**Kick-off: eight-nozzle SMT pick and place machine**

Our customer sells complete board assembly lines to small electronics makers and has no placement machine of its own. It wants one to stand between its printer and its oven, sold under its name. We plan 200 a year.

**Work**
- Eight nozzles, placing at least 5,000 parts an hour from well-arranged feeders, board changes excluded.
- Placement within ±0.1 mm.
- Parts up to 8 mm high, carried over others as high.
- Boards 60 to 350 mm wide and up to 350 mm long, with 5 mm left bare along both long edges.
- At least 28 of the customer's pneumatic tape feeders. They stand at 16 mm pitch, and each has a 6 mm locating pin, a 4 mm nose pin 9 mm above its base and a 6 mm air port 27 mm in front of the locating pin.
- One standard 322.6 x 135.9 mm chip tray in reach beside boards up to 250 mm wide.

**Line and site**
- Boards travel left to right, 900 mm above the floor, with the fixed edge at the front. Signals to the neighbours follow SMEMA.
- Floor space with everything attached and closed: 1,750 mm along the line, 1,650 mm deep. Mass up to 800 kg, for the customer's lifting gear.
- 230 V single phase, 1 kW on average; air at 5.5 bar. Dry indoor workshop.
- No hand may reach moving machinery, from the front or the rear.

**Money and making**
- Factory cost: 15,000 euros.
- We are a sheet-metal and machining shop. No single tool may cost more than 3,000 euros, and the fitters bolt machines together without machining or scraping anything on the assembly floor.

Please come back with a layout, the sizing behind it, and a plain list of what is met, missed or still to be proved.

The designer's answer:

**Eight parts in under six seconds**

5,000 parts an hour gives 5.8 s for each load of eight. I plan on 10 m/s² and 1.6 m/s. Three long moves take about 1.4 s, one common pick 0.3 s, one common picture 0.1 s, eight placings 2.0 s and the seven hops between them 1.0 s. That is 4.8 s, or 6,000 an hour.

The budget settles two things. If the nozzles don't match the feeder pitch, seven more picks at 0.33 s bring the cycle to 7.1 s, which misses the target. One upward camera that sees the parts in turn adds seven stops of 0.18 s, and 6.1 s misses too. So the nozzles stand at 16 mm, over a row of eight cameras at the same pitch.

**The head moves, the board stays**

A fixed head over a moving board looks simpler. But a 350 mm board then sweeps 700 mm each way, a row of 28 feeders sweeps nearly 900 mm, and every hop shakes parts that sit in wet paste. I clamp the board and move the head on a gantry, 650 mm along the line and 720 mm across it.

**A gantry driven from one side**

Linear motors would be quick, but they don't suit 15,000 euros. Each axis gets the same 400 W servo and a 16 mm ball screw with 32 mm lead. Thrust is 1.27 N m x 0.9 x 2π / 0.032 m = 224 N rated and 673 N peak. Beam and head are estimated at 28 kg, so 10 m/s² takes 280 N, and some 30 N more to spin up screw and rotor. That acts for some 2 s of the 4.8 s cycle, or about 200 N on average by heating. Friction comes on top, so the motor's temperature is to be measured, and the pace eased if it runs hot.

A second Y drive would keep the beam square, at the price of another servo, drive and screw. I drive the right side only and make that side wide. Its two guide blocks stand 136 mm apart, against 68 mm on the left. With the head at far left, the moving mass centres about 0.57 m from the screw. Peak thrust then turns the beam with 673 x 0.57 = 384 N m, or 2.8 kN on each right block.

Screws and two 8 mm dowels, 165 mm apart, join the beam to the right saddle. If friction gave nothing, the worse-loaded dowel would carry 673 x 0.50 / 0.165 + 337 = 2.4 kN, or 47 MPa.

The beam is a 6061 extrusion, 96 mm high and 971 mm long, with a channel for the X screw. Its die is the one shaped tool I ask for. Rail seats and underside are milled.

**A stiff bed without a casting**

A cast base needs a pattern beyond the tool limit. Instead, 80 x 80 x 5 mm steel tubes are welded into a frame, and its six pads are milled to one plane before it reaches the fitters. A ground steel bed 20 mm thick lies on them. It weighs about 155 kg, which is useful: 280 N of thrust on a 700 kg machine moves it at only 0.4 m/s².

Plasma-cut steel bridges, 40 mm thick, carry the Y rails 880 mm apart. Their arches let the conveyor through, with 15 mm left behind the rear rail at its widest setting. Every X and Y rail lies against a milled shoulder, and dowels place the bridges and drives, so nothing is scraped in.

**Eight axes in 16 mm each**

The 28 mm Z motors stand in two staggered rows, 32 mm apart within a row. Each drives a 13 mm wide slider through a toothed belt. Instead of eight brakes, a spring round each shaft lifts the nozzle when power fails. It gives 3.9 N raised and 6.8 N lowered, against some 2.3 N of weight and drag.

No motor fits on the shaft itself either. The 20 mm rotation motors stand before and behind the spindles in turn, and each turns a spline nut by belt, one to one. The hollow 4 mm shaft slides through the nut and carries the vacuum. The 15 mm bearing bores leave webs of 1 mm between them, so one milled aluminium block holds all eight, each bored in one pass.

Nozzles snap into turned brass holders, held by two sprung balls with about 1.4 N. Release air is limited to 0.03 MPa: on 19.6 mm² it pushes with 0.6 N, so it can't blow a nozzle out.

Raised, the tips stand 20.5 mm above the clamped board. An 8 mm part carried over another leaves 4.5 mm. The 25 mm stroke reaches the board with 4.5 mm to spare.

**One height for every board**

Belts 3 mm wide carry the bare edges. There are three sections, so the next board can wait at the entry. A stop pin halts the board, and a table rises under it. After 18 mm the support pins touch the board, and a blade on each rail starts to lift belt and board against a lip. The top face thus always lies at the same height, whatever the thickness.

The 32 mm cylinder gives 804 mm² x 0.25 MPa = 201 N. The 6 mm steel table takes 73 N of that.

The rear rail moves on two guides, driven by two linked lead screws whose 2 mm lead holds the setting. The conveyor rails are 1,260 mm long and are routed from aluminium plate.

**Feeders, tray and large chips**

The feeder plate has 32 places in two groups of 16, with the larger upward camera for big chips between them. Feeder pins drop into 20 mm slots and slide home. The chip tray rides on the rear rail, so it stays beside the board at every width.

**Few lines through the chains**

Driven from the base, sixteen head motors with two leads each would put 32 lines through both chains. The motor driver therefore rides on the head, as do eight vacuum ejectors. Only five lines run through the X chain: air, power, network, camera, and one for logic and valves. The Y chain carries nine.

Mains gear sits in the left base, air gear in the right one, and the computer between them.

**Covers, assembly and service**

At 200 a year, covers are mostly 1.5 mm mild steel, laser-cut, bent and powder-coated; indoors that is enough. Two hoods on gas struts open the work area.

The order is frame, electrics, lower covers, bed with Y drive, conveyor, feeder bank, beam, head, chains, upper covers. Drives and head are built on benches. Side panels and a rear cover open the base. A nozzle shaft comes out upward once its holder and the head cover are off and the vacuum manifold is lifted.

**Check against the brief**

- Eight nozzles: met.
- 5,000 an hour: 6,000 by the budget above; to be tested. It needs eight neighbouring feeders picked at once.
- ±0.1 mm: to be tested, above all with the head at far left, where the one-sided drive twists the beam most.
- 8 mm parts: met, with 4.5 mm clear.
- Boards: sizes met, bare edge to be proved. The rails set from 50 to 400 mm, and every nozzle reaches 435 mm back from the stop before the end sensor trips. The 5 mm bare edge is enough on top, where the lips reach 3 mm in; underneath it is tight. With 4 mm belts the idlers' flanges would reach 6 mm in from the rail, 0.5 mm under the board. With 3 mm belts they reach 4.7 mm in, or 4.8 mm with their play of 0.1 mm. That leaves 0.2 mm for tolerances, to be checked on the first machine; if it is too little, the idlers need thinner flanges. The studs' heads are sunk in the idlers. Clamp blades and screws reach further in, but stay 9.5 mm under the board, so an 8 mm part on its underside clears them by 1.5 mm.
- Feeders: places met, with 32. Slots, nose holes and air ports stand as briefed, but a 6 mm slot leaves a 6 mm pin no play, so its tolerance must be set from a sample. The three outermost at each end are reached by only five to seven of the nozzles. The nozzles come down to 57 mm above the plate; whether that suits the feeders' pick-up height is to be tested with a sample.
- Tray: met. Beside a 250 mm board the mark camera reaches 35 mm past it before the end sensor trips.
- Line: boards run left to right along the fixed front rail. 900 mm is met with the feet screwed out 80 mm, and each side has a socket for the SMEMA signals. It has 4 pins, so two adapter leads for the standard's 14-pin plugs must come with the machine; they aren't in the model yet. The rails end 40 mm inside the cabinet, so the neighbouring conveyors must reach in, which the customer has yet to confirm.
- Floor space: met without feeders, 1,552 x 1,485 mm over monitor, keyboard tray and rear handle. Feeders may stand out 165 mm past the tray; to be checked with a sample.
- Mass: estimated at 700 kg; to be weighed.
- Supply: 230 V and 5.5 bar are met; 1 kW on average is to be measured.
- Guarding: missed, which holds up release. Opening a hood stops the axes. The shut rear hood alone would leave an opening of 800 x 263 mm, so a bent sheet, screwed under the bed, closes it up to the hood. It stands between the side housings, and no gap round it is over 7 mm. But it is held only at its foot, and a push of 100 N at its top edge bends it in by some 40 mm, enough for a hand. Before release, a tab near the top of each end must be screwed to the side housing. At the front, 187 mm stays open above the feeder plate wherever no feeder stands. Blanks must fill the empty places, and fixed sheets the 108 mm between the groups and the 90 mm beyond each end, under a screen that reaches down to the feeders. A switched bar must hold feeders and blanks, so that changing one stops the axes. Sheets must also shut the gaps beside the bank, through which a hand gets into the side housings. The shape of all these front guards depends on the feeders' outline, still to be taken from a sample. The board openings in the side windows, 824 x 145 mm each, stand open too. Each needs a tunnel at most 120 mm high, and 850 mm long to keep an arm from the head (ISO 13857). The cabinet has room for some 250 mm of that, so the other 600 mm must be a cover round the neighbour's conveyor, still to be settled with the customer. The model doesn't have the rear sheet's tabs, the front guards or the tunnels yet.
- Fitting without machining: to be tested on the first machine; dowel holes and slots are cut before assembly.
- Cost: not costed; parts and hours must be summed against the 15,000 euros before release. The single Y drive, shared servo and screw sizes, welded frame and bent covers serve it. The beam's die has no price yet against the 3,000 euro limit, and needs a quote first.

Two more weak spots. The Y screw has up to 788 mm free at the ends of its travel. Simply supported, its 12.4 mm core whips there at about 2,400 rpm, under the 3,000 of full speed. Braking at 10 m/s² leaves 660 mm free at full speed, which whips at some 3,500 rpm. The usual margin of 20% would allow only 2,800, so that must be tested. The end sensors trip only 4 mm before the bumpers, so a runaway will hit them; after a full-speed Y crash the right guide blocks need checking. Against both, the servo drives must be set to limit the speed toward the ends before release.

design.py (build123d, millimetres) builds the pieces and their assembly, and ends with product, the parts list, where each made piece names the folder of its shop programs. Its other words: bodies: what moves as one, the first standing still; joins: how the copies of a body hold; joints: a tree, each at 0 in the pose drawn; stops: copies that meet at the end of a range; loops: pins that close a linkage; couples: gears, screws, belts and cables; followers: pushed along until they touch; springs: their two ends; cables: drawn only; order: each copy with the way it comes from, and how far; show: about six seconds of the product at work; bends: pressed aside as the other moves; yearly: how many are made in a year; spec: the ratings, loads, sizes and flows of such a product; drives: what moves each axis; tools: tool points with their payload. Part 1 of 6:

FILE: design.py
"""Eight-nozzle inline SMT placement machine. x runs along the conveyor, y to the rear, z up."""
import collections
import contextlib
import functools
import itertools
import math

from build123d import *


# Cabinet
HALF_W, HALF_D, BAY = 670, 650, 400
SKIRT, SEAM, SHOULDER, TOP, RIDGE = 100, 662, 1320, 1372, 358
SKIN, PLATE, STIFF, THICK, CORNER = 1.5, 2, 3, 4, 18
RETURN_Y, KNEE_Y, FASCIA = 575, 295, 52
FASCIA_X, FASCIA_Y = BAY + SKIN, RETURN_Y + 40  # it laps behind the returns
IN_W, IN_D = HALF_W - SKIN, HALF_D - SKIN
SLOPE = math.atan2(TOP - SHOULDER, HALF_D - RIDGE)
HATCH_Y, HATCH_Z = 555, (154, 605)
HATCH_SCREWS = [(y, z) for y in (-530, 0, 530) for z in (180, 580)]
VENT, VENT_PITCH, VENT_BANDS = 50, 70, (466, 515)
WINDOW, BOARD_GATE = (505, 277, 725, 1081, 1120), (412, 278, 755, 875, 900)  # half width, half ridge, sill, eaves, ridge
PANE, PANE_X = 4, 648
WINDOW_SCREWS = [(y, z) for y in (-282, 0, 282) for z in (740, 1103)] + [(y, z) for y in (-490, 490) for z in (800, 1054)]
DOOR_X, DOOR_Z = 343, (144, 577)
DOOR_STUDS = [(x, z) for x in (-330, 330) for z in (240, 540)]
KNEE_SCREWS = (-300, 0, 300)
DECK_Y, DECK_SCREWS = 450, (-560, -520, 520, 560)
DECK_WAY, LID_GROMMET = (606, 416), (620, -495)  # cable ways in the right rim and in the left one
RIM_SCREWS = [(x, y) for x in (420, 610) for y in (-535, 535)]  # beside the open bay, with room for a driver over them
OUTLET, AIR_PORTS, INLET = (-329, 506), [(-317, 474), (-341, 474)], (400, 300)
MAINS_PLUG, PLUG_R = (-320, 580), 18  # on the floor
LINE_SOCKET = (400, 360)  # to the machine before on the left, to the next on the right

# Frame
TUBE, TUBE_WALL, TUBE_R = 80, 5, 8
FRAME_X, FRAME_Y, CROSS_Y, FRAME_Z = 500, 620, 240, (135, SEAM - STIFF)
FOOT_Y, CASTER_Y, CASTER_TRAIL, WHEEL_D, WHEEL_Z, SOLE_Z = 575, 430, 25, 80, 42, 115
KNEE_SEAT = FRAME_Z[0] + TUBE  # top of the lower cross tubes
PAD_Y = (-400, 0, 400)
BED_X, BED_Y, BED_UNDER, BED = 590, (-460, 490), 669, 689
BED_WAY_X, BED_WAY_Y = 262, 160  # four cable ways
BED_WAYS = [(x, y) for x in (-BED_WAY_X, BED_WAY_X) for y in (-BED_WAY_Y - 2, BED_WAY_Y - 2)]
REAR_GUARD_Y, REAR_GUARD_SCREWS = (410, 600), [(x, 425) for x in (-360, -180, 0, 180, 360)]  # from under the bed to below the rear hood
GEAR_X, GEAR_T = FRAME_X + TUBE / 2, 5
GEAR_Y, GEAR_Z = 330, (FRAME_Z[0] + TUBE / 2, FRAME_Z[1] - TUBE / 2)

# Roof and hoods
ROOF_X, ROOF_Y, ROOF_LIP, HOOD_X = FASCIA_X - STIFF, 235, 1325, 397
HINGE_X, HINGE_Y, HINGE_Z, HINGE_HOLES = 280, -241, 1355, (-18, 18)
HOOD_BACK, HOOD_FRONT, HOOD_CHIN, HOOD_LOW, HOOD_RIM, HOOD_OPEN = -247, -620, 982, 952, 28, 90
GLASS_X, GLASS_Z = 320, (1045, 1280)
GLASS_STUDS = [(x, z) for x in (-315, -105, 105, 315) for z in (1032, 1293)]
HANDLE_HALF, HANDLE_POSTS, HANDLE_Z = 195, (-145, 145), 1005
STRUT_X, STRUT_FOOT, STRUT_HEAD, STRUT_LUG_X = 347, (-266, 1350), (-477, 1332), 359
LUG_T, HINGE_PLATE_T = 6, 5
STRUT_OPEN = (HINGE_Y + STRUT_HEAD[1] - TOP, TOP + HINGE_Y - STRUT_HEAD[0])
STRUT_LENGTH, STRUT_TUBE = math.dist(STRUT_FOOT, STRUT_OPEN), 145
BUFFER_Y, BUFFER_D = -560, 20
ROOF_SCREWS = [(y, 1345) for y in (-200, -70, 70, 200)]
LAMP_STUDS = [(-260, -190), (260, -190)]
SWITCH_STUDS, SWITCH_EYE = [(-590, 925), (-590, 985)], (-602, 966)  # its eye faces the shut hood's cheek across 3 mm

# Console
PANEL_X, PANEL_Z, PANEL_Y = (436, 612), (1065, 1245), -625
ISOLATOR, STOP_BUTTON = (485, 1200), (574, 1200)
BUTTONS = [(x, z) for z in (1140, 1096) for x in (472, 527, 582)]
TRAY_X, TRAY_Y, TRAY_Z, ARM_X, ARM_Z = (408, 815), -822, 985, (410, 613), 910
TRAY_SCREWS = [(x, z) for x in (432, 591) for z in (922, 968)]
GROMMET, MONITOR_GROMMET, USB_PORTS = (511, 940), (511, 1285), [(478, 887), (538, 887)]
USB_SCREWS = [(x, z) for x in (460, 556) for z in (874, 900)] + [(x + u, z) for x, z in USB_PORTS for u in (-14, 14)]
USB_PLATE, USB_FACE = (452, 564, 865, 908), -HALF_D - SKIN
MONITOR_X, MONITOR_SIZE, MONITOR_TILT, MONITOR_FOOT_Y, MONITOR_RISE, VESA = 641, (478, 264), 4, -665, 84, 75
BEACON, MONITOR_SCREWS = (510, 315), [(u, v) for u in (-35, 15) for v in (-25, 25)]

# Size 15 profile rails and 1632 ball screws, shared by X and Y
RAIL_W, RAIL_H, RAIL_PITCH, GUIDE_H, BLOCK_W, BLOCK_L, BLOCK_HOLES = 15, 12.5, 60, 24, 34, 57, 26
DATUM = 2.5  # height of the milled shoulder that each X and Y rail is pushed against
SCREW_D, LEAD, SERVO, SERVO_HOLES, SERVO_PILOT = 16, 32, 60, 49.5, 50
SERVO_L, SERVO_SOCKETS, SOCKET_REACH = 115, [(70, -10), (103, 0)], 42
BRACKET_L, CAP_T, CAP_HOLES, NUT_L, NUT_RISE, END_L = 75, 6, 28, 50, 33, 20
BUMPER_L, BUMPER_BORE, BUMPER_STEP = {"X": 30, "Y": 50}, 18, 5
BRACKET_HOLES = [(s, y) for s in (10, 52) for y in (-23.5, 23.5)]
END_HOLES = [(-5, y) for y in (-15.5, 15.5)]
BRACKET_DOWELS, END_DOWELS = [(28, y) for _, y in BRACKET_HOLES[:2]], [(-13.5, y) for _, y in END_HOLES]
COUPLING_MID, CLAMP_SEAT = 46, 3.5
COUPLING_SCREWS = [(COUPLING_MID + s, 10.8) for s in (-8.5, 8.5)]
NUT_HOLES = [(y, z) for y in (-10.5, 10.5) for z in (-18.2, 18.2)]
HOUSING_HOLES = [(s, y) for s in (-44, -30) for y in (-14, 14)]

# Y axis
Y_RANGE, Y_RAIL, Y_RAIL_MID, Y_RAIL_X, Y_SEAT = (-210, 510), 950, 15, 440, 966
BRIDGE_T, OUTER_BRIDGE_X, ARCH_Y, ARCH_Z, HEEL_Y = 40, 550, (-346, 230), 912, 370
BRIDGE_BOLTS, BRIDGE_DOWELS = (-440, -366, 295, 350), (-403, 255)
BRIDGES = (-Y_RAIL_X, Y_RAIL_X, OUTER_BRIDGE_X)
DECK_T, WEB_Y = 15, (ARCH_Y[1] + 8, BED_Y[0])
END_COVER_SCREWS = [(432 + 35 * k, z) for k in range(4) for z in (699, 897)]
DECK_BOLTS, DECK_DOWELS = ([(y, ARCH_Z + DECK_T / 2) for y in row] for row in ((-370, -135, 105, 375), (-345, 350)))
BRIDGE_DOWEL_FIT, BRIDGE_DOWEL_DEPTH, DECK_DOWEL_FIT, DECK_DOWEL_DEPTH = 8.05, 15, 5.04, 8  # holes and slots in the bridges' feet and the deck's edges
WEB_BOLTS = [(y + DECK_T / 2, z) for y in WEB_Y for z in (730, 870)]
SADDLE_Z, SADDLE_T = Y_SEAT + GUIDE_H, 12
Y_BLOCKS = {-1: (-135, -67), 1: (-203, -67)}  # 18 mm of rail are left at each bumper, which a crash squeezes by 14
Y_SCREW = ((Y_RAIL_X + OUTER_BRIDGE_X) / 2, 438, SADDLE_Z - NUT_RISE)
Y_SENSORS, CHAIN_POSTS = (-400, 430), (-440, 478)
# The controller brakes X and Y inside their soft limits; the sensors home the axes, and the bumpers take a runaway.
OVERRUN = 4  # the limit sensors of X and Y trip so far before the bumpers
FEEDER_SENSOR = (-397, 844)  # a light beam across the bank finds a feeder that stands up

# X axis
HEAD_X, X_REACH, X_RAIL = 27, 325, 820
X_RANGE = (-X_REACH - HEAD_X, X_REACH - HEAD_X)
NUT_RANGE = {"X": X_RANGE, "Y": Y_RANGE}
BEAM_X, BEAM_Y, BEAM_Z = (-460, 511), (-137.5, -57.5), (SADDLE_Z + SADDLE_T, 1098)
BEAM_MID, X_RAIL_Z, CHANNEL = 1050, (1012, 1088), 46
BEAM_VOID = (-84, -63.5, 1018, 1084)
BEAM_SCREWS = {side: [(x, -74) for x in row] for side, row in ((-1, (-440, -410)), (1, (352, 377, 440, 465, 490)))}
BEAM_DOWELS = [(338, -74), (503, -74)]
BEAM_EARTH = (400, 1030)  # on its back; the terminal's teeth cut through the anodising
CARRIAGE_Y = BEAM_Y[0] - GUIDE_H
X_SCREW = (436, CARRIAGE_Y + NUT_RISE, BEAM_MID)
BEAM_FLOOR, BEAM_STEP = X_SCREW[1] + SERVO / 2, X_SCREW[0] - 16

# Cable chains
CHAIN_W, CHAIN_H, CHAIN_PITCH, CHAIN_TAB, BEND_LINKS, CHAIN_TOP = 50, 32, 33, 28, 6, 164
LINK_TURN, CHAIN_LOW = 180 / BEND_LINKS, CHAIN_H / 2 + 1.5
CHAIN_HIGH = CHAIN_LOW + CHAIN_PITCH / math.tan(math.radians(LINK_TURN / 2))
X_CHAIN, X_CHAIN_RUNS = (-280, -83, BEAM_Z[1]), (198, 231)  # foot of the loop; lower and upper run
Y_CHAIN, Y_CHAIN_RUNS = (560, -273, 1113), (297, 165)
CHAIN_FOOT = [(402, -98), (402, -72)]

# Head: x from its middle
NOZZLES, NOZZLE_PITCH, NOZZLE_Y, TIP_Z, Z_STROKE = 8, 16, -212, 847, 25
NOZZLE_X = [(k - (NOZZLES - 1) / 2) * NOZZLE_PITCH for k in range(NOZZLES)]
HEAD_HALF, HEAD_T, HEAD_Z, HEAD_EDGE = 72, 8, (875, 1262), 67
X_SENSORS = [(side * (X_REACH + HEAD_HALF - OVERRUN), -118) for side in (-1, 1)]  # they look forward, at the head's back
HEAD_BACK = CARRIAGE_Y - HEAD_T
HEAD_FACE = HEAD_BACK - HEAD_T
HEAD_SCREWS = [(x, z) for x in (-HEAD_EDGE, HEAD_EDGE) for z in (1030, 1085)]
HEAD_DOWELS = [(-HEAD_EDGE, 1055), (HEAD_EDGE, 1055)]
BELT_T, BELT_W, BELT_SQUEEZE = 1.5, 6, 0.3
FLAT, HUB, HUB_SCREW = 0.5, 10, -7  # depth of a shaft's flat; a pulley's hub and set screw, from the middle of its belt
TAKE_UP = 1  # each Z and R motor shifts so far either way in its slots, to set its belt
R16, R30 = (teeth / math.pi for teeth in (16, 30))  # pitch radii of 2 mm pulleys
Z_MOTORS = [(x, 1200 + 32 * (k % 2)) for k, x in enumerate(NOZZLE_X)]
Z_CENTRES, Z_BELT_Y = 114, -185
SHELF_Z, Z_RAIL, SHELF_Y = (1004, 1012), 55, -255
Z_STOP = SHELF_Z[1] + Z_RAIL
Z_RAIL_HOLES, Z_BLOCK_Z = (SHELF_Z[1] + 5, Z_STOP - 5), Z_STOP - 15
Z_RAIL_W, Z_RAIL_ROOM = 5, 0.3  # each Z rail is pushed against the left flank of a milled groove, and has this room on its right
Z_SEAT, Z_GROOVE = HEAD_FACE + 0.5, (Z_RAIL + 6, Z_RAIL_W + Z_RAIL_ROOM)
Z_GROOVES = [(x + Z_RAIL_ROOM / 2, Z_STOP - Z_RAIL / 2) for x in NOZZLE_X]
STOP_SCREWS = [(x, Z_STOP + 4) for x in (-48, 48)]
SLIDER_HALF, SLIDER_Y, AIR_BLOCK_Z, CLAMP_Z, PORT_Z = 6.5, (-197, -191), (1096, 1116), (1155, 1167), 1122
SLIDER_TOE, SLIDER_NOSE, CLAMP_T, CLAMP_SCREWS = -191.8, NOZZLE_Y - 8.5, 1, [(0, 1158), (0, 1164)]
CLAMP_FACE, CLAMP_TEETH, TOOTH = R16 - BELT_T / 2 + BELT_SQUEEZE, range(CLAMP_Z[0] + 2, CLAMP_Z[1], 2), (1.2, 0.7)  # for a GT2 belt
TOP_BEARING, CUP_T, UNION_D, UNION_SCREW_Z, TOMMY_HOLE = (1100, 1104), 2, 8.96, 1110, [(0, 1111)]
SPINDLE_MID, SPINDLE_HALF, SPINDLE_RIB, SPINDLE_LIP = 935, 74, 9.5, 2
SPINDLE_Z = (SPINDLE_MID - 18, SPINDLE_MID + 18)
SPACER_Z, SPACER_D, SPACER_BORE = (SPINDLE_Z[0] + SPINDLE_LIP + 4, SPINDLE_Z[1] - 4), 14.9, 13  # between a spindle's bearings
R_CENTRES, R_MOTOR_L, R_MOTOR_Z, R_BELT_Z, R_POCKET = 23, 50, SPINDLE_Z[0] + 7.5, SPINDLE_Z[0] - 5, 10.5
R_MOTORS = [(x, NOZZLE_Y + (R_CENTRES if k % 2 else -R_CENTRES)) for k, x in enumerate(NOZZLE_X)]  # before and behind the spindles in turn
SPINDLE_DOWELS = [(x, SPINDLE_MID) for x in NOZZLE_X[::6]]
SPINDLE_SCREWS = [(x, z + step) for x, z in SPINDLE_DOWELS for step in (-11, 11)]
TIE_X = 69.5
TIE_SCREWS, KEEPER_SCREWS = [(x, SPINDLE_MID + z) for x in (TIE_X, -TIE_X) for z in (-14, 14)], [(-TIE_X, NOZZLE_Y), (TIE_X, NOZZLE_Y)]
BACK_SCREWS, FRONT_SCREWS = (-64, 0, 64), (-68.5, 68.5)
HOLDER_D, BAND_SEAT, HOLDER_Z, BALL_Z, SHAFT_Z = 10, 7.6, (868, 888), 872, (880, 1108)
BALL_X, BALL_HOLE, BALL_LIP, JOURNAL = 3.1, 2.05, 2.52, 3
FILTER_Y, MANIFOLD_Y, MANIFOLD_Z, GALLERY = -247, (-231.5, -207.5), (1172, 1205), (-215, 1190)
MANIFOLD_POSTS = [(-HEAD_EDGE, 1178), (HEAD_EDGE, 1178)]
EJECTOR_Z, EJECTOR_SCREWS, HOME_SCREWS = 1152, (1180, 1200), [(-48, 1177), (48, 1177)]
COVER_SCREWS, ARM_SCREWS = ([(x, HEAD_BACK - HEAD_T / 2) for x in row] for row in ((-58, 58), (-34, 0, 34)))
ARM_HALF, COVER_BACK = 44, -112
HEAD_AIR, DRIVER_X, DRIVER_Y, DRIVER_Z, SOCKET_DEPTH = (-11, 1253), (5, 72), (-106, -30), 1186, 5
SENSOR_WAY, MANIFOLD_HALF, CAMERA_PLATE_Y = (-HEAD_AIR[0], HEAD_AIR[1]), HEAD_HALF + 0.5, SHELF_Y + STIFF
DRIVER_SCREWS = [(x, y) for x in (15, 62) for y in (-96, -56)]
HEAD_SOCKETS = [(DRIVER_X[0] + 7.5 + 13 * i, DRIVER_Y[0] + 8 + 12 * j) for j in range(6) for i in range(5)]  # underneath, open to the rear
CHAIN_SOCKETS = [(-88, 1247), (-96, 1228), (-79, 1228), (-62, 1228)]  # they face the chain's end across 53 mm
MARK_SCREWS = [(-10, SPINDLE_MID), (10, SPINDLE_MID)]
PCB_SIZE, PCB_T, PCB_HOLE_D, PCB_Z, PCB_SPACER = (146, 54), 1.6, 3.2, 987, 6
VALVE_PLUGS, FEED_PLUG, PLUG_H = [(x, 21) for x in NOZZLE_X], (66, 0), 6
PCB_HOLES = [(x, y) for x in FRONT_SCREWS for y in (-21, 21)]

# Conveyor
BOARD_Z, BOARD_X, FRONT_RAIL, REAR_RAIL, WIDTH_RANGE = 820, (-110, 170), -195, 25, (-170, 180)
TRACK_X, TRACK_T, TRACK_Z = 630, 10, (715, BOARD_Z + 6.5)  # boards of 0.4 to 6 pass under the lips
FLARE, FLARE_L, FLARE_Z = 3.5, 20, BOARD_Z - 3  # lead-in at both ends of each rail
SECTIONS = [(-618, -272), (-248, 248), (618, 272)]  # far idler and driven end of each belt
IDLER_D, DRIVE_D, DRIVE_Z, FLAT_BELT = 17, 20, 745, (0.75, 3.75)
LIP_X, LIP_SCREWS = 230, (-200, -70, 70, 200)
GUIDE_X, GUIDE_RAIL, GUIDE_MID, FOOT_REACH = 335, 460, 50, 32
FOOT_SCREWS, FOOT_WALL, FOOT_SOLE, POST_SOLE = [(-9, 735), (9, 735)], 12, 8, 10
LEAD_X, LEAD_Z, WIDTH_POST_Y, WIDTH_LEAD, WIDTH_MOTOR_L = 385, 740, 285, 2, 56
WIDTH_POSTS = [(-LEAD_X, WIDTH_POST_Y), (LEAD_X, WIDTH_POST_Y + WIDTH_MOTOR_L)]
WIDTH_BELT_Y = WIDTH_POSTS[1][1] + 20  # behind both posts, so the belt slips off
WIDTH_POST_TOP, GUARD_SCREW_Y = LEAD_Z + 30, 5
GUARD_SCREWS = [(x, y + GUARD_SCREW_Y) for x, y in WIDTH_POSTS]
TENSIONER_Y, TENSIONER_Z, TENSIONER_SCREWS = WIDTH_BELT_Y - HEAD_FACE + Z_BELT_Y, 716, [(-12, 338), (12, 338)]
TABLE_Z, TABLE_STROKE, LOST_MOTION, LIFT_Y = (698, 704), 25, 18, -50  # lowered, the pins leave 18 under the board
TABLE_X = 200
LIFT_RODS, LIFT_SCREWS = [(x, LIFT_Y) for x in (-39, 0, 39)], [(x, LIFT_Y + y) for x in (-45, 45) for y in (-22, 22)]
SLIDE_Z, SLIDE_T, SLIDE_SCREWS = (BOARD_Z - BELT_T - 15, BOARD_Z - BELT_T), 4, (-130, 0, 130)  # bars under the belts
BLADE_GAP, BLADE_SCREWS, BLADE_GUIDES = 0.3, (-150, -50, 50, 150), [(-150, 785), (85, 785)]
BLADE_LIFT, BLADE_Y = TABLE_STROKE - LOST_MOTION, BLADE_GAP + SLIDE_T
BUSH_D, BUSH_NECK, BUSH_SEAT, BUSH_BORE, BUSH_L = 14, 9, 2.4, 4.3, 6.5
SUPPORT_PINS = [(x, FRONT_RAIL + 25) for x in (-90, -40, 10, 60)]  # they are set by hand to suit the board
STOP_X, STOP_Y, STOP_STROKE, STOP_HOLES = BOARD_X[1] + 3, 11, 25, [(-12.5, 775), (12.5, 775)]
BOARD_SENSORS = [(-560, 780), (130, 780), (560, 780)]
RAIL_BACK, JEDEC_TRAY = REAR_RAIL + TRACK_T, (322.6, 135.9)
CHIP_SCREWS, CHIP_PINS = [(x, 792) for x in (-120, 0, 120)], [(-JEDEC_TRAY[0] / 2 - 2, RAIL_BACK + y) for y in (25, 110)]
WIDTH_STOP_D, WIDTH_SENSOR = 14, (-230, RAIL_BACK + WIDTH_RANGE[1] - 3)
WIDTH_STOPS = [(x, y) for x in (-362, 362) for y in (REAR_RAIL + WIDTH_RANGE[0] - WIDTH_STOP_D / 2, RAIL_BACK + WIDTH_RANGE[1] + WIDTH_STOP_D / 2)]
RAIL_CLIP, GUARD_CLIP, CLIP_EYE = (322, 788), (360, 364), 10  # they carry the rear belt motors' coiled leads

# Feeder bank and cameras
BANK_X, BANK_Y, BANK_Z, BANK_SKIRT = 390, (-463, -340), (745, 765), 643
SLOTS, SLOT_PITCH, BANK_HALF_MID = 16, 16, 182
SLOT_ROW = [(k - (SLOTS - 1) / 2) * SLOT_PITCH for k in range(SLOTS)]
SLOT_X = [side * BANK_HALF_MID + x for side in (-1, 1) for x in SLOT_ROW]
PORT_Y, PIN_Y, SOCKET_Z, BAR_TOP = -452, -425, 660, 803
PIN_SLOT = 20
PIN_SLOTS = [(x, PIN_Y + 3 - PIN_SLOT / 2) for x in SLOT_X]
LEG_X, LEG_SCREWS, BAR_SCREWS, SOCKET_SCREWS = 350, (-435, -365), (-112, 112), (-134, 134)
BANK_COVER_SCREWS = [(x, 755) for x in (-372, -25, 25, 372)]
CAMERA_Y, CAMERA_SCREWS, CAMERA_ROW_Y, ISLAND_Y, REJECT = -370, (-30, 30), -280, -438, (-230, -295)

PITCH = {2: 0.4, 2.5: 0.45, 3: 0.5, 4: 0.7, 5: 0.8, 6: 1, 8: 1.25, 10: 1.5, 12: 1, 16: 1.5, 22: 1.5, 24: 3}
CLEAR = {2: 2.4, 2.5: 2.9, 3: 3.4, 4: 4.5, 5: 5.5, 6: 6.6, 8: 9, 10: 11}
TIGHT, DOWEL_TIGHT, LEAD_IN = 0.01, 0.02, 0.3  # N7 seats of bearings; holes of m6 dowels; chamfer of a seat
DOWEL_SLOT = 2  # a dowel's slot is so much longer than it is wide
CLINCH = {4: (5.4, 7.9, 2), 5: (6.4, 8.7, 2)}  # clinch nuts: hole, body, height
SINK = {3: (6, 3.5), 4: (8, 4.3), 5: (9.5, 5.3), 8: (14, 9)}  # counterbores: across, deep
WHITE, BLACK, GREY, ANODISED = "#e6e6e1 paint", "#1a1b1d paint", "#34353a paint", "#1c1d20 anodised aluminium"


# ---------------------------------------------------------------- Features
# A piece's sizes are given in the frame of its assembly; "origin" is the point of that frame that the piece is built around.

X, Y, Z = Vector(1, 0, 0), Vector(0, 1, 0), Vector(0, 0, 1)
CUT = Mode.SUBTRACT
PIECES, ORIGINS, DRAWING = {}, {}, []


def piece(origin, **entry):
    """Enters a make_ function in the parts list, and builds its piece once."""
    def enter(function):
        key = function.__name__.removeprefix("make_")
        name, threads = key.replace("_", " ").capitalize(), []
        PIECES[name] = {**entry, **({"threads": threads} if "bought" in entry else {"folder": key})}
        ORIGINS[name] = Vector(origin)

        @functools.cache
        def make():
            DRAWING.append((Vector(origin), threads))
            shape = function()
            DRAWING.pop()
            return shape
        make.title, make.threads, make.material, make.origin = name, threads, entry.get("material"), Vector(origin)
        return make
    return enter


def made(material, finish, origin=(0, 0, 0), **more):
    return piece(origin, material=material, finish=finish, **more)


def bought(name, finish, grams=None, material="steel", origin=(0, 0, 0), **more):
    return piece(origin, bought=name, finish=finish, material=material, **({"grams": grams} if grams else {}), **more)


def along(axis):
    return axis.z_dir if isinstance(axis, Plane) else {"x": X, "y": Y, "z": Z}[axis]


def level(axis, height):
    """The sketch plane across an axis: (y, z) across x, (x, z) across y, (x, y) across z, or that of a slanted Plane."""
    base = axis if isinstance(axis, Plane) else {"x": Plane.YZ, "y": Plane.XZ, "z": Plane.XY}[axis]
    return Plane(base.origin + along(axis) * height - (DRAWING[-1][0] if DRAWING else Vector()), base.x_dir, base.z_dir)


def rect(u0, u1, v0, v1, r=0):
    return [(u0, v0, r), (u1, v0, r), (u1, v1, r), (u0, v1, r)]


def square(side, u=0, v=0, r=None):
    corners = rect(u - side / 2, u + side / 2, v - side / 2, v + side / 2, r)
    return corners if r is not None else [c[:2] for c in corners]


def contour(points):
    """A face inside the corners (u, v) or (u, v, radius)."""
    with BuildSketch() as sketch:
        turning = sum(a[0] * b[1] - b[0] * a[1] for a, b in zip(points, points[1:] + points[:1]))
        Polygon(*[p[:2] for p in (points if turning > 0 else points[::-1])], align=None)
        for u, v, r in (p for p in points if len(p) > 2 and p[2]):
            fillet(sketch.vertices().sort_by_distance((u, v, 0))[0], r)
    return sketch.sketch


def prism(axis, points, a, b, mode=Mode.ADD):
    outline = contour(points)
    with BuildSketch(level(axis, a)) as sketch:
        add(outline)
    extrude(sketch.sketch, b - a, along(axis), mode=mode)


def block(x0, x1, y0, y1, z0, z1, mode=Mode.ADD):
    prism("z", rect(x0, x1, y0, y1), z0, z1, mode)


def bosses(axis, points, d, a, b, mode=Mode.ADD):
    with BuildSketch(level(axis, a)) as sketch, Locations(*points):
        Circle(d / 2)
    extrude(sketch.sketch, b - a, along(axis), mode=mode)


def pads(axis, points, w, h, a, b, mode=Mode.ADD):
    with BuildSketch(level(axis, a)) as sketch, Locations(*points):
        Rectangle(w, h)
    extrude(sketch.sketch, b - a, along(axis), mode=mode)


def slots(axis, points, length, width, a, b, mode=CUT, turn=0):
    with BuildSketch(level(axis, a)) as sketch, Locations(*points):
        SlotOverall(length, width, rotation=turn)
    extrude(sketch.sketch, b - a, along(axis), mode=mode)


def hexagon(flats, a, b, mode=Mode.ADD):
    with BuildSketch(level("z", a)) as sketch:
        RegularPolygon(flats / 2, 6, major_radius=False)
    extrude(sketch.sketch, b - a, Z, mode=mode)


def holes(axis, points, d, a, b):
    bosses(axis, points, d, a, b, CUT)


def sunk(axis, points, size, a, b):
    """Counterbored holes for cap screws that enter at a."""
    holes(axis, points, CLEAR[size], a, b)
    holes(axis, points, SINK[size][0], a, a + math.copysign(SINK[size][1], b - a))


def dowel_holes(axis, points, d, a, b):
    """Blind reamed holes that enter at a, with the drill's point beyond b."""
    holes(axis, points, d, a, b)
    drill = round(d - 0.2, 1)
    with Locations(*[Plane(level(axis, b).from_local_coords(p), z_dir=along(axis) * (b - a)) for p in points]):
        Cone(drill / 2, 0, 0.3 * drill, align=(Align.CENTER, Align.CENTER, Align.MIN), mode=CUT)


def hole_and_slot(axis, points, d, a, b):
    """Seats of two dowels that stand far apart: a reamed hole, and a slot that points to it and takes up the scatter of their distance."""
    first, second = points
    dowel_holes(axis, [first], d, a, b)
    slots(axis, [second], d + DOWEL_SLOT, d, a, b, turn=math.degrees(math.atan2(second[1] - first[1], second[0] - first[0])))


def bearing_seats(axis, points, d, a, b):
    """Bores that enter at a, with a lead-in."""
    holes(axis, points, d, a, b)
    with Locations(*[Plane(level(axis, a).from_local_coords(p), z_dir=along(axis) * (b - a)) for p in points]):
        Cone(d / 2 + LEAD_IN, d / 2 - LEAD_IN, 2 * LEAD_IN, align=(Align.CENTER, Align.CENTER, Align.MIN), mode=CUT)


def threaded(axis, points, d, a, b, male=False):
    """Tapped holes, or studs, from a to b: plain, at the major diameter."""
    bosses(axis, points, d, a, b, Mode.ADD if male else CUT)
    for point in points:
        ends = [[round(c, 3) for c in level(axis, height).from_local_coords(point)] for height in (a, b)]
        DRAWING[-1][1].append({"male": male, "d": d, "pitch": PITCH[d], "from": ends[0], "to": ends[1]})


def turned(points, mode=Mode.ADD):
    """Revolves the half section (r, z) about the piece's z axis."""
    section = contour(points)
    with BuildSketch(Plane((0, 0, level("z", 0).origin.Z), X, -Y)) as sketch:
        add(section)
    revolve(sketch.sketch, Axis.Z, mode=mode)


def folded(axis, path, t, a, b):
    """Sheet of thickness t, bent along a path of (u, v) or (u, v, inside radius); the metal lies on the path's left."""
    headings = [math.atan2(q[1] - p[1], q[0] - p[0]) for p, q in zip(path, path[1:])]
    near, far = [], []
    for point, before, after in zip(path, headings[:1] + headings, headings + headings[-1:]):
        turn = math.remainder(after - before, math.tau)
        r = point[2] if len(point) > 2 else t
        radii = (0, 0) if abs(turn) < 1e-9 else (r + t, r) if turn > 0 else (r, r + t)
        mitre, mean = t / math.cos(turn / 2), before + turn / 2
        near.append((*point[:2], radii[0]))
        far.append((point[0] - mitre * math.sin(mean), point[1] + mitre * math.cos(mean), radii[1]))
    prism(axis, near + far[::-1], a, b)


def pan(w, h, depth, t):
    """A tray on z = 0, with four walls bent up."""
    for axis, half, other in (("y", w / 2, h / 2), ("x", h / 2, w / 2)):
        folded(axis, [(-half, depth), (-half, 0), (half, 0), (half, depth)], t, 2 * t - other, other - 2 * t)


def belt(axis, wheels, a, b):
    """A closed belt, anticlockwise round wheels (u, v, pitch radius); a negative radius bears on the belt's back."""
    for side, mode in ((BELT_T / 2, Mode.ADD), (-BELT_T / 2, CUT)):
        pairs = list(zip(wheels, wheels[1:] + wheels[:1]))
        runs = [math.atan2(q[1] - p[1], q[0] - p[0]) + math.asin((p[2] - q[2]) / math.dist(p[:2], q[:2])) for p, q in pairs]

        def on(wheel, heading):
            return wheel[0] + (wheel[2] + side) * math.sin(heading), wheel[1] - (wheel[2] + side) * math.cos(heading)
        with BuildSketch(level(axis, a)) as sketch:
            with BuildLine():
                for (p, q), run, following in zip(pairs, runs, runs[1:] + runs[:1]):
                    wrap = (following - run) % math.copysign(math.tau, q[2])
                    Line(on(p, run), on(q, run))
                    ThreePointArc(on(q, run), on(q, run + wrap / 2), on(q, following))
            make_face()
        extrude(sketch.sketch, b - a, along(axis), mode=mode)


def vents(count, z, step):
    """Three rows of slots, the middle one staggered."""
    return [((k - (n - 1) / 2) * VENT_PITCH, z + row * step) for row, n in ((-1, count), (0, count - 1), (1, count)) for k in range(n)]


def gable(sizes, inset=0):
    half, ridge, sill, eaves, top = sizes
    side = [(half - inset, sill + inset), (half - inset, eaves - inset), (ridge, top - inset)]
    return side + [(-y, z) for y, z in side[::-1]]


def roof_z(y, under=0):
    """Height of the roof line, or of a face so far under it."""
    return min(TOP - under, TOP - (abs(y) - RIDGE) * math.tan(SLOPE) - under / math.cos(SLOPE))


def roof_line(end, under, r=0):
    ridge = RIDGE - under * math.tan(SLOPE / 2)
    return [(end, roof_z(end, under)), (ridge, TOP - under, r), (-ridge, TOP - under, r), (-end, roof_z(end, under))]


def rail_holes(length, middle=0):
    count = length // RAIL_PITCH + 1
    return [middle + (k - (count - 1) / 2) * RAIL_PITCH for k in range(count)]


def nut_station(axis):
    """Where the ball nut's flange stands along its screw, from the motor bracket."""
    return -CAP_T - BUMPER_L[axis] - NUT_RANGE[axis][1]


def end_station(axis):
    return nut_station(axis) + NUT_RANGE[axis][0] - NUT_L - BUMPER_L[axis]


def chain_holes(run):
    return [(run + CHAIN_TAB - 8, y) for y in (-14, 14)]


MID = [(0, 0)]
MONITOR_FOOT = Plane((MONITOR_X, -605, roof_z(-605)), X, (0, -math.sin(SLOPE), math.cos(SLOPE)))
MONITOR_UP = Vector(0, -math.sin(math.radians(MONITOR_TILT)), math.cos(math.radians(MONITOR_TILT)))
MONITOR_BACK = Plane(Vector(MONITOR_X, MONITOR_FOOT_Y, roof_z(MONITOR_FOOT_Y)) + MONITOR_UP * MONITOR_RISE, X, X.cross(MONITOR_UP))


# ---------------------------------------------------------------- Standard parts

SOCKET_HEADS = {2: (3.8, 1.5), 2.5: (4.5, 2), 3: (5.5, 2.5), 4: (7, 3), 5: (8.5, 4), 6: (10, 5), 8: (13, 6), 10: (16, 8)}
BUTTON_HEADS = {3: (5.7, 2), 4: (7.6, 2.5), 5: (9.5, 3), 6: (10.5, 4)}


@functools.cache
def make_cap_screw(d, length):
    head, key = SOCKET_HEADS[d]
    with BuildPart() as part:
        turned([(0, -length), (d / 2, -length), (d / 2, 0), (head / 2, 0), (head / 2, d), (0, d)])
        hexagon(key, 0.45 * d, d, CUT)
    return part.part


@functools.cache
def make_button_screw(d, length):
    head, key = BUTTON_HEADS[d]
    with BuildPart() as part:
        turned([(0, -length), (d / 2, -length), (d / 2, 0), (head / 2, 0), (head / 2, 0.15 * d), (0.45 * d, 0.55 * d), (0, 0.55 * d)])
        hexagon(key, 0.2 * d, d, CUT)
    return part.part


@functools.cache
def make_set_screw(d, length):
    with BuildPart() as part:
        bosses("z", MID, d, -length, 0)
        hexagon(d / 2, -0.4 * d, 0, CUT)
    return part.part


def nut(d, flats, height):
    with BuildPart() as part:
        hexagon(flats, 0, height)
        holes("z", MID, d, 0, height)
    return part.part


def ring(bore, outside, height):
    with BuildPart() as part:
        bosses("z", MID, outside, 0, height)
        holes("z", MID, bore, 0, height)
    return part.part


def dowel(d, length):
    with BuildPart() as part:
        bosses("z", MID, d, 0, length)
        chamfer(part.edges().filter_by(GeomType.CIRCLE), d / 10)
    return part.part


def spacer(d, flats, length, stud):
    """Male and female hexagon spacer."""
    with BuildPart() as part:
        hexagon(flats, 0, length)
        threaded("z", MID, d, 0, -stud, male=True)
        threaded("z", MID, d, length, max(length - 3 * d, 1))
    return part.part


@bought("ISO4032 M4", "zinc steel")
def make_stud_nut():
    return nut(4, 7, 3.2)


@bought("ISO4035 M12x1", "zinc steel")
def make_lock_nut():
    return nut(12, 18, 6)


@bought("ISO4035 M16x1.5", "zinc steel")
def make_panel_nut():
    return nut(16, 24, 8)


@bought("ISO4032 M24", "zinc steel")
def make_foot_nut():
    return nut(24, 36, 21.5)


def nyloc_nut(d, flats, height, whole):
    with BuildPart() as part:
        hexagon(flats, 0, height)
        turned([(0, height), (0.47 * flats, height), (0.4 * flats, whole), (0, whole)])
        holes("z", MID, d, 0, whole)
    return part.part


@bought("ISO7040 M8", "zinc steel")
def make_strut_nut():
    return nyloc_nut(8, 13, 6.8, 9.2)


@bought("ISO10511 M3", "zinc steel")
def make_tensioner_nut():
    return nyloc_nut(3, 5.5, 2.4, 4)


@bought("large washer M4, 4.3 x 12 x 1", "stainless steel")
def make_large_washer():
    return ring(4.3, 12, 1)


@bought("hardened dowel pin 8 m6 x 24, ISO 8734", "steel", 9)
def make_beam_dowel():
    return dowel(8, 24)


@bought("ISO2338 5x12", "steel")
def make_drive_dowel():
    return dowel(5, 12)


@bought("ISO2338 8x24", "steel")
def make_bridge_dowel():
    return dowel(8, 24)


@bought("ISO2338 4x12", "steel")
def make_head_dowel():
    return dowel(4, 12)


@bought("STUD M4x10", "zinc steel")
def make_stud():
    with BuildPart() as part:
        bosses("z", MID, 4, 0, 10)
    return part.part


@bought("earthing weld stud M4x10, flange 11", "steel", 1.5)
def make_earth_stud():
    with BuildPart() as part:
        bosses("z", MID, 11, 0, 1)
        threaded("z", MID, 4, 1, 10, male=True)
    return part.part


@bought("toothed earth ring terminal M4, angled", "brass", 1, "brass")
def make_earth_terminal():
    with BuildPart() as part:
        slots("z", [(4, 0)], 16, 8, 0, 1, Mode.ADD)
        bosses("z", [(9, 0)], 4.5, 1, 8)
        holes("z", MID, 4.3, 0, 1)
    return part.part


@bought("MAGNET 10x3", "nickel")
def make_magnet():
    with BuildPart() as part:
        bosses("z", MID, 10, 0, 3)
    return part.part


def clinch_nut(d):
    shank, body, height = CLINCH[d]
    with BuildPart() as part:
        turned([(d / 2, -0.9), (shank / 2, -0.9), (shank / 2, 0), (body / 2, 0), (body / 2, height), (d / 2, height)])
    return part.part


@bought("CLINCH M4", "zinc steel")
def make_m4_clinch_nut():
    return clinch_nut(4)


@bought("CLINCH M5", "zinc steel")
def make_m5_clinch_nut():
    return clinch_nut(5)


# ---------------------------------------------------------------- Frame

STEEL, SHEET, ALLOY = "mild steel S235", "steel DC01", "aluminium 6061-T6"


def tube(axis, half):
    prism(axis, square(TUBE, r=TUBE_R), -half, half)
    prism(axis, square(TUBE - 2 * TUBE_WALL, r=TUBE_R - TUBE_WALL), -half, half, CUT)


@made(STEEL, GREY)
def make_bottom_tube():
    with BuildPart() as part:
        tube("y", FRAME_Y)
        holes("z", [(0, -FOOT_Y), (0, FOOT_Y)], 25, -TUBE / 2, TUBE / 2)
        threaded("x", [(-GEAR_Y, 0), (GEAR_Y, 0)], 5, TUBE / 2, TUBE / 2 - TUBE_WALL)
    return part.part


@made(STEEL, GREY)
def make_top_tube():
    with BuildPart() as part:
        tube("y", FRAME_Y)
        holes("z", [(0, y) for y in PAD_Y], CLEAR[10], TUBE / 2, 0)
        threaded("z", [(0, y) for y in DECK_SCREWS], 5, TUBE / 2, TUBE / 2 - TUBE_WALL)
        threaded("x", [(-GEAR_Y, 0), (GEAR_Y, 0)], 5, TUBE / 2, TUBE / 2 - TUBE_WALL)
    return part.part


@made(STEEL, GREY)
def make_cross_tube():
    with BuildPart() as part:
        tube("x", FRAME_X - TUBE / 2)
        threaded("z", [(x, 0) for x in KNEE_SCREWS], 5, TUBE / 2, TUBE / 2 - TUBE_WALL)
    return part.part


@made(STEEL, GREY)
def make_frame_post():
    with BuildPart() as part:
        tube("z", (FRAME_Z[1] - FRAME_Z[0]) / 2 - TUBE)
        holes("y", MID, 6, TUBE / 2, 0)  # vent for welding
    return part.part


@made(STEEL, GREY, (0, FOOT_Y, SOLE_Z))
def make_sole_plate():
    with BuildPart() as part:
        prism("z", rect(-30, 30, CASTER_Y - 30, FOOT_Y + 40, 5), SOLE_Z, FRAME_Z[0])
        threaded("z", [(0, FOOT_Y)], 24, SOLE_Z, FRAME_Z[0])
        threaded("z", [(0, CASTER_Y)], 16, SOLE_Z, FRAME_Z[0])
    return part.part


@made(STEEL, GREY, (0, 0, FRAME_Z[1]))
def make_bed_pad():  # all six are milled to one plane on the welded frame
    with BuildPart() as part:
        prism("z", rect(-25, 25, -40, 40, 5), FRAME_Z[1], BED_UNDER)
        threaded("z", MID, 10, BED_UNDER, FRAME_Z[1])
    return part.part


# Bought boxes of the electrics: width, length, height, and where each copy stands on its plate
UPPER_DIN, LOWER_DIN = (320, -295, 450), (280, -320, 303)  # 35 mm rails: length and middle
RAIL_GEAR = {"Safety relay": (45, 100, 110, [(-180, UPPER_DIN[2])]), "Contactor": (45, 80, 85, [(-250, UPPER_DIN[2]), (-300, UPPER_DIN[2])]),
             "Mains filter": (55, 90, 40, [(-365, UPPER_DIN[2])]), "Breaker": (36, 84, 70, [(-430, UPPER_DIN[2])]),
             "Terminal block": (190, 44, 45, [(-295, LOWER_DIN[2])]), "Mains terminal": (36, 44, 45, [(-425, LOWER_DIN[2])])}
SERVO_GEAR = {"Servo drive": (45, 160, 150, [(30, 480), (85, 480)])}  # on a bracket across the plate: their plugs face the fan, 190 away
DRIVE_SEAT, DRIVE_FEET, DRIVE_SOCKETS = 400, [(425, v) for v in (395, 480, 565)], ("motor", "mains", "control", "torque off", "encoder", "bus")
POWER_GEAR = {"Logic supply": (160, 100, 40, [(-95, 277)]), "Stepper supply": (215, 100, 50, [(170, 277)])}
AIR_GEAR = {"Air set": (50, 160, 60, [(305, 340)]), "Air distributor": (110, 30, 40, [(0, 290)]), "Cylinder valves": (60, 80, 45, [(120, 460)]),
            "Dump valve": (50, 70, 50, [(188, 465)])}
FLOOR_GEAR = {"Computer": (300, 330, 140, [(-270, 0)]), "Motion controller": (150, 160, 40, [(-20, -100)]), "Network switch": (100, 160, 30, [(-20, 100)]),
              "Stepper driver": (110, 160, 45, [(230, -100)])}
GEAR = {**RAIL_GEAR, **SERVO_GEAR, **POWER_GEAR, **AIR_GEAR, **FLOOR_GEAR}
FAN, FAN_HOLES, IO_BOARD, EARTH, GEAR_WAY_Z, EAR = (0, 490), 105, (-128, 398), (-455, 240), 365, 3


def ear_holes(gear):
    return [(u, v + side * (length / 2 + 7)) for _, length, _, spots in gear.values() for u, v in spots for side in (-1, 1)]


@made(STEEL, GREY, (0, 0, FRAME_Z[0]))
def make_floor_plate():
    z = (FRAME_Z[0], FRAME_Z[0] - PLATE)
    quarter = [(IN_W - 5, IN_D - 3, CORNER), (BAY + 4, IN_D - 3, 3), (BAY + 4, CROSS_Y + TUBE / 2, 3)]
    half = quarter + [(-x, y, r) for x, y, r in quarter[::-1]]
    with BuildPart() as part:
        prism("z", half + [(-x, -y, r) for x, y, r in half], *z)
        for x in (-FRAME_X, FRAME_X):
            for end in (-1, 1):
                prism("z", rect(x - 38, x + 38, end * (CASTER_Y - 38), end * (FOOT_Y + 44), 5), *z, CUT)
        holes("z", ear_holes(FLOOR_GEAR), CLINCH[4][0], *z)
    return part.part


FRONT_FEET = [(side * GUIDE_X, FRONT_RAIL - TRACK_T - FOOT_REACH) for side in (-1, 1)]
WIDTH_POST_HOLES = [(-18, -22), (18, -22)]
ISLAND_HOLES, CAMERA_ROW_HOLES = [(-135, 0), (135, 0)], [(-80, 0), (80, 0)]


def cable_way(wider, u=0, v=0):
    return rect(u - 52 - wider, u + 52 + wider, v - 30 - wider, v + 30 + wider, 10 + wider)


def bushing(wall):
    with BuildPart() as part:
        prism("z", cable_way(3), 0, 1.5)
        prism("z", cable_way(0), -wall, 0)
        prism("z", cable_way(0.7), -wall - 2, -wall)
        prism("z", cable_way(-2), -wall - 2, 1.5, CUT)
    return part.part


@bought("rectangular cable grommet 104 x 60 for 20 mm plate", "black rubber", 20, "rubber")
def make_bed_grommet():
    return bushing(BED - BED_UNDER)


@bought("rectangular cable grommet 104 x 60 for 5 mm plate", "black rubber", 9, "rubber")
def make_plate_grommet():
    return bushing(GEAR_T)


@bought("rectangular cable grommet 104 x 60 for 3 mm plate", "black rubber", 8, "rubber")
def make_rim_grommet():
    return bushing(STIFF)


@made(STEEL, BLACK, (0, 0, BED))
def make_bed():
    z = (BED, BED_UNDER)
    with BuildPart() as part:
        prism("z", rect(-BED_X, BED_X, *BED_Y, 10), *z)
        for x, y in BED_WAYS:
            prism("z", cable_way(0, x, y), *z, CUT)
        for side in (-1, 1):  # lightened under the clamp table, and between the supports at the rear
            prism("z", rect(side * 80, side * 185, -150, 150, 20), *z, CUT)
        prism("z", rect(-BAY, BAY, 440, BED_Y[1] + 30, 20), *z, CUT)
        holes("z", [(x, y) for x in (-FRAME_X, FRAME_X) for y in PAD_Y], CLEAR[10], *z)
        holes("z", [(x, y) for x in BRIDGES for y in BRIDGE_BOLTS], CLEAR[8], *z)
        holes("z", [(x, y) for x in BRIDGES[:2] for y in BRIDGE_DOWELS], 8 - DOWEL_TIGHT, *z)
        holes("z", LIFT_RODS, 20, *z)
        holes("z", LIFT_SCREWS, CLEAR[6], *z)
        threaded("z", [(x, y) for x in (-LEG_X, LEG_X) for y in LEG_SCREWS], 8, *z)
        threaded("z", sensor_holes([WIDTH_SENSOR]), 3, BED, BED - 10)
        threaded("z", REAR_GUARD_SCREWS, 5, BED_UNDER, BED_UNDER + 12)
        threaded("z", WIDTH_STOPS + [(x + u, y + v) for x, y in WIDTH_POSTS for u, v in WIDTH_POST_HOLES], 6, *z)
        threaded("z", [(x, y) for x in (-GUIDE_X, GUIDE_X) for y in rail_holes(GUIDE_RAIL, GUIDE_MID)]
                 + [p for foot in FRONT_FEET for p in square(BLOCK_HOLES, *foot)]
                 + [(x + u, ISLAND_Y) for x in (-BANK_HALF_MID, BANK_HALF_MID) for u, _ in ISLAND_HOLES]
                 + [(u, CAMERA_ROW_Y) for u, _ in CAMERA_ROW_HOLES] + TENSIONER_SCREWS, 4, *z)
    return part.part


@bought("levelling foot M24x160, base 118", "chrome", 1900)
def make_foot():
    with BuildPart() as part:
        turned([(0, 6), (59, 6), (59, 17, 2), (42, 19), (22, 34), (0, 34)])
        hexagon(36, 34, 52)
        bosses("z", MID, 30, 52, 55)
        hexagon(36, 55, 75)
        threaded("z", MID, 24, 75, 235, male=True)
        holes("z", [(-50, 0), (50, 0)], 10, 6, 20)
    return part.part


@bought("levelling foot M24x160, base 118", "black rubber", 80, "rubber")
def make_foot_pad():
    with BuildPart() as part:
        bosses("z", MID, 116, 0, 6)
    return part.part


CASTER = "swivel caster 80, stem M16x1.5, 250 kg"


@bought(CASTER, "blackened steel", 170)
def make_caster_stem():
    with BuildPart() as part:
        bosses("z", MID, 60, 108, SOLE_Z)
        bosses("z", MID, 12, 98, 108)
        threaded("z", MID, 16, SOLE_Z, SOLE_Z + 18, male=True)
    return part.part


@bought(CASTER, "blackened steel", 430)
def make_caster_fork():
    with BuildPart() as part:
        prism("x", [(-28, 102), (CASTER_TRAIL - 12, WHEEL_Z - 12, 10), (CASTER_TRAIL + 16, WHEEL_Z - 12, 10), (30, 102)], -24, 24)
        block(-20, 20, -40, 60, 20, 96, CUT)
        bosses("z", MID, 60, 102, 108)
        holes("z", MID, 12.1, 97, 108)
        bosses("x", [(CASTER_TRAIL, WHEEL_Z)], 12, -28, 28)
    return part.part


@bought(CASTER, "black plastic", 180, "PA6")
def make_caster_wheel():
    with BuildPart() as part:
        turned([(6.05, -19.5), (WHEEL_D / 2, -19.5, 5), (WHEEL_D / 2, 19.5, 5), (6.05, 19.5)])
    return part.part

# ---------------------------------------------------------------- Side housings, drawn for the right side

@made(SHEET, WHITE, (HALF_W, 0, SKIRT))
def make_lower_housing():
    with BuildPart() as part:
        folded("z", [(BAY, -HALF_D), (HALF_W, -HALF_D, CORNER - SKIN), (HALF_W, HALF_D, CORNER - SKIN), (BAY, HALF_D)], SKIN, SKIRT, SEAM - 1)
        prism("x", rect(-HATCH_Y, HATCH_Y, *HATCH_Z, 4), IN_W, HALF_W, CUT)
    return part.part


def rim(inner_x, inner_y, a, b):
    end = [(IN_W, IN_D, CORNER - SKIN), (BAY + 2 * SKIN, IN_D, 0), (BAY + SKIN, IN_D - SKIN, 0), (BAY + SKIN, inner_y, 0), (inner_x, inner_y, 5)]
    prism("z", end + [(x, -y, r) for x, y, r in end[::-1]], a, b)


def housing_top(inner_x):
    """It runs in under the bed."""
    rim(inner_x, DECK_Y, SEAM - STIFF, SEAM)
    holes("z", [(FRAME_X, y) for y in DECK_SCREWS], 7, SEAM, SEAM - STIFF)
    holes("z", RIM_SCREWS, CLINCH[5][0], SEAM, SEAM - STIFF)


@made(SHEET, WHITE, (HALF_W, 0, SEAM))
def make_lower_rim():
    with BuildPart() as part:
        housing_top(BED_X - 30)
        for end in (-1, 1):
            prism("z", [(x, y, r) for y, x, r in cable_way(0, end * DECK_WAY[1], DECK_WAY[0])], SEAM, SEAM - STIFF, CUT)
    return part.part


@made(SHEET, WHITE, (HALF_W, 0, SEAM))
def make_power_bay_top():
    """The left housing's rim: it laps the frame's top tube, so that nothing reaches or falls onto the mains gear."""
    with BuildPart() as part:
        housing_top(FRAME_X + 30)
        holes("z", [LID_GROMMET], 20, SEAM, SEAM - STIFF)
    return part.part


LID_LEADS = {4: -4, 3: 4}  # a lead's diameter and its place in the grommet


@bought("sealing grommet 20, IP54, for two leads", "black rubber", 3, "rubber")
def make_sealing_grommet():
    with BuildPart() as part:
        turned([(0, 2), (13, 2), (13, 0), (10, 0), (10, -STIFF), (10.7, -STIFF), (9.5, -STIFF - 2.5), (0, -STIFF - 2.5)])
        for d, x in LID_LEADS.items():
            holes("z", [(x, 0)], d, 2, -STIFF - 2.5)
    return part.part


@made(SHEET, WHITE, (BAY, -KNEE_Y, SKIRT))
def make_front_cheek():
    with BuildPart() as part:
        block(BAY, BAY + SKIN, -IN_D, -KNEE_Y, SKIRT, SEAM - 1)
        slots("x", [OUTLET], 42, 22, BAY, BAY + SKIN)
        holes("x", AIR_PORTS, 12.5, BAY, BAY + SKIN)
    return part.part


@made(SHEET, WHITE, (BAY, KNEE_Y, SKIRT))
def make_rear_cheek():
    with BuildPart() as part:
        block(BAY, BAY + SKIN, KNEE_Y, IN_D, SKIRT, SEAM - 1)
        holes("x", [INLET, LINE_SOCKET], 16.5, BAY, BAY + SKIN)  # mains on the left, air on the right
    return part.part


@made(STEEL, WHITE, (IN_W, 0, HATCH_Z[0]))
def make_hatch_frame():
    x = (IN_W, IN_W - THICK)
    with BuildPart() as part:
        prism("x", rect(-HATCH_Y - 15, HATCH_Y + 15, HATCH_Z[0] - 15, HATCH_Z[1] + 15, 4), *x)
        prism("x", rect(33 - HATCH_Y, HATCH_Y - 33, HATCH_Z[0] + 33, HATCH_Z[1] - 33, 4), *x, CUT)
        threaded("x", HATCH_SCREWS, 4, *x)
    return part.part


@made(SHEET, WHITE, (HALF_W, 0, HATCH_Z[0]))
def make_service_panel():
    with BuildPart() as part:
        prism("x", rect(1.5 - HATCH_Y, HATCH_Y - 1.5, HATCH_Z[0] + 1.5, HATCH_Z[1] - 1.5, 3), IN_W, HALF_W)
        slots("x", [p for z in VENT_BANDS for p in vents(14, z, 10)], VENT, 5, IN_W, HALF_W)
        holes("x", HATCH_SCREWS, CLEAR[4], IN_W, HALF_W)
    return part.part


def upper_shell():
    front = [(BAY, -RETURN_Y, SKIN), (BAY, -HALF_D, SKIN), (HALF_W, -HALF_D, CORNER - SKIN)]
    folded("z", front + [(x, -y, r) for x, y, r in front[::-1]], SKIN, SEAM, TOP)
    prism("x", roof_line(HALF_D + 10, SKIN, SKIN) + [(-HALF_D - 10, TOP + 10), (HALF_D + 10, TOP + 10)], BAY - 10, HALF_W + 10, CUT)
    prism("x", gable(WINDOW), IN_W, HALF_W, CUT)
    holes("x", SWITCH_STUDS, 4, BAY, BAY + SKIN)
    holes("x", [SWITCH_EYE], 15, BAY, BAY + SKIN)


@made(SHEET, WHITE, (HALF_W, 0, SEAM))
def make_left_housing():
    with BuildPart() as part:
        upper_shell()
    return part.part


@made(SHEET, WHITE, (HALF_W, 0, SEAM))
def make_right_housing():
    y = (-HALF_D, -IN_D)
    with BuildPart() as part:
        upper_shell()
        prism("y", rect(*PANEL_X, *PANEL_Z, 14), *y, CUT)
        holes("y", TRAY_SCREWS, 6, *y)
        holes("y", [GROMMET, MONITOR_GROMMET], 26, *y)
        holes("y", USB_SCREWS, CLEAR[3], *y)
        pads("y", USB_PORTS, 16, 9, *y, CUT)
    return part.part


@made(SHEET, WHITE, (HALF_W, 0, SEAM))
def make_upper_rim():
    servo = (Y_SCREW[0], Y_SCREW[1] + BRACKET_L + SERVO_L - SERVO / 2)
    with BuildPart() as part:
        rim(642, 618, SEAM, SEAM + STIFF)
        prism("z", square(SERVO + 16, *servo, 5), SEAM, SEAM + STIFF, CUT)  # it passes the Y servo as the housing is lowered; spare on the left
        for x, y in RIM_SCREWS:
            prism("z", rect(x - 15, x + 15, y - math.copysign(12, y), math.copysign(630, y), 5), SEAM, SEAM + STIFF)
        holes("z", RIM_SCREWS, CLEAR[5], SEAM, SEAM + STIFF)
    return part.part


def housing_cap():
    folded("x", roof_line(HALF_D, 0, SKIN), SKIN, BAY, HALF_W)
    block(BAY, FASCIA_X, -RETURN_Y, RETURN_Y, SHOULDER, TOP, CUT)  # flush with the fascia
    for end in (-1, 1):
        slope = Plane((HALF_W, end * HALF_D, SHOULDER), X, (0, end * math.sin(SLOPE), math.cos(SLOPE)))
        prism(slope, [(0, 0, CORNER), (0, -end * 30), (10, -end * 30), (10, end * 10), (-30, end * 10), (-30, 0)], -5, 5, CUT)


@made(SHEET, WHITE, (HALF_W, 0, TOP))
def make_left_cap():
    with BuildPart() as part:
        housing_cap()
    return part.part


@made(SHEET, WHITE, (HALF_W, 0, TOP))
def make_right_cap():
    with BuildPart() as part:
        housing_cap()
        holes(MONITOR_FOOT, MONITOR_SCREWS, 6, 0, -SKIN)
        holes("z", square(34, *BEACON), CLEAR[4], TOP, TOP - SKIN)
        holes("z", [BEACON], 12, TOP, TOP - SKIN)
    return part.part


BUFFER = (BUFFER_Y, roof_z(BUFFER_Y, HOOD_RIM + BUFFER_D / 2))


@made(STEEL, WHITE, (BAY, 0, TOP))
def make_fascia():
    with BuildPart() as part:
        prism("x", roof_line(FASCIA_Y, SKIN, SKIN) + roof_line(FASCIA_Y, FASCIA)[::-1], FASCIA_X, FASCIA_X + THICK)
        threaded("x", ROOF_SCREWS + [BUFFER, (-BUFFER[0], BUFFER[1])], 4, FASCIA_X, FASCIA_X + THICK)
    return part.part


@made(SHEET, WHITE, (BAY, 0, TOP))
def make_housing_rib():  # it roots a strut's lug
    with BuildPart() as part:
        block(FASCIA_X + THICK, IN_W, -STIFF / 2, STIFF / 2, TOP - FASCIA, TOP - SKIN)
    return part.part


@made(SHEET, WHITE, (PANE_X, 0, WINDOW[2]))
def make_window_reveal():
    with BuildPart() as part:
        folded("x", gable(WINDOW)[::-1], SKIN, PANE_X, IN_W)
    return part.part


@made(SHEET, WHITE, (PANE_X, 0, WINDOW[2]))
def make_window_sill():
    with BuildPart() as part:
        block(PANE_X, IN_W, -WINDOW[0] - SKIN, WINDOW[0] + SKIN, WINDOW[2] - SKIN, WINDOW[2])
    return part.part


@made(STEEL, WHITE, (PANE_X, 0, WINDOW[2]))
def make_window_frame():
    x = (PANE_X, PANE_X - THICK)
    with BuildPart() as part:
        prism("x", gable(WINDOW, -5), *x)
        prism("x", gable(WINDOW, 26), *x, CUT)
        threaded("x", WINDOW_SCREWS, 4, *x)
    return part.part


@made("acrylic", "#55545a plastic", (PANE_X, 0, WINDOW[2]))
def make_side_window():
    x = (PANE_X, PANE_X + PANE)
    with BuildPart() as part:
        prism("x", gable(WINDOW, 1.5), *x)
        prism("x", [(*p, 4) for p in gable(BOARD_GATE)], *x, CUT)
        holes("x", WINDOW_SCREWS, 5, *x)
    return part.part


@made(SHEET, WHITE, (0, -KNEE_Y, SKIRT))
def make_knee_panel():
    top = FRAME_Z[1] + SKIN
    with BuildPart() as part:
        folded("x", [(15 - CROSS_Y, top), (-KNEE_Y, top), (-KNEE_Y, SKIRT), (20 - KNEE_Y, SKIRT)], SKIN, 0.5 - BAY, BAY - 0.5)
        prism("y", rect(-DOOR_X, DOOR_X, *DOOR_Z, 3), -KNEE_Y, SKIN - KNEE_Y, CUT)
        holes("z", [(x, -CROSS_Y) for x in KNEE_SCREWS], 6, top, FRAME_Z[1])
    return part.part
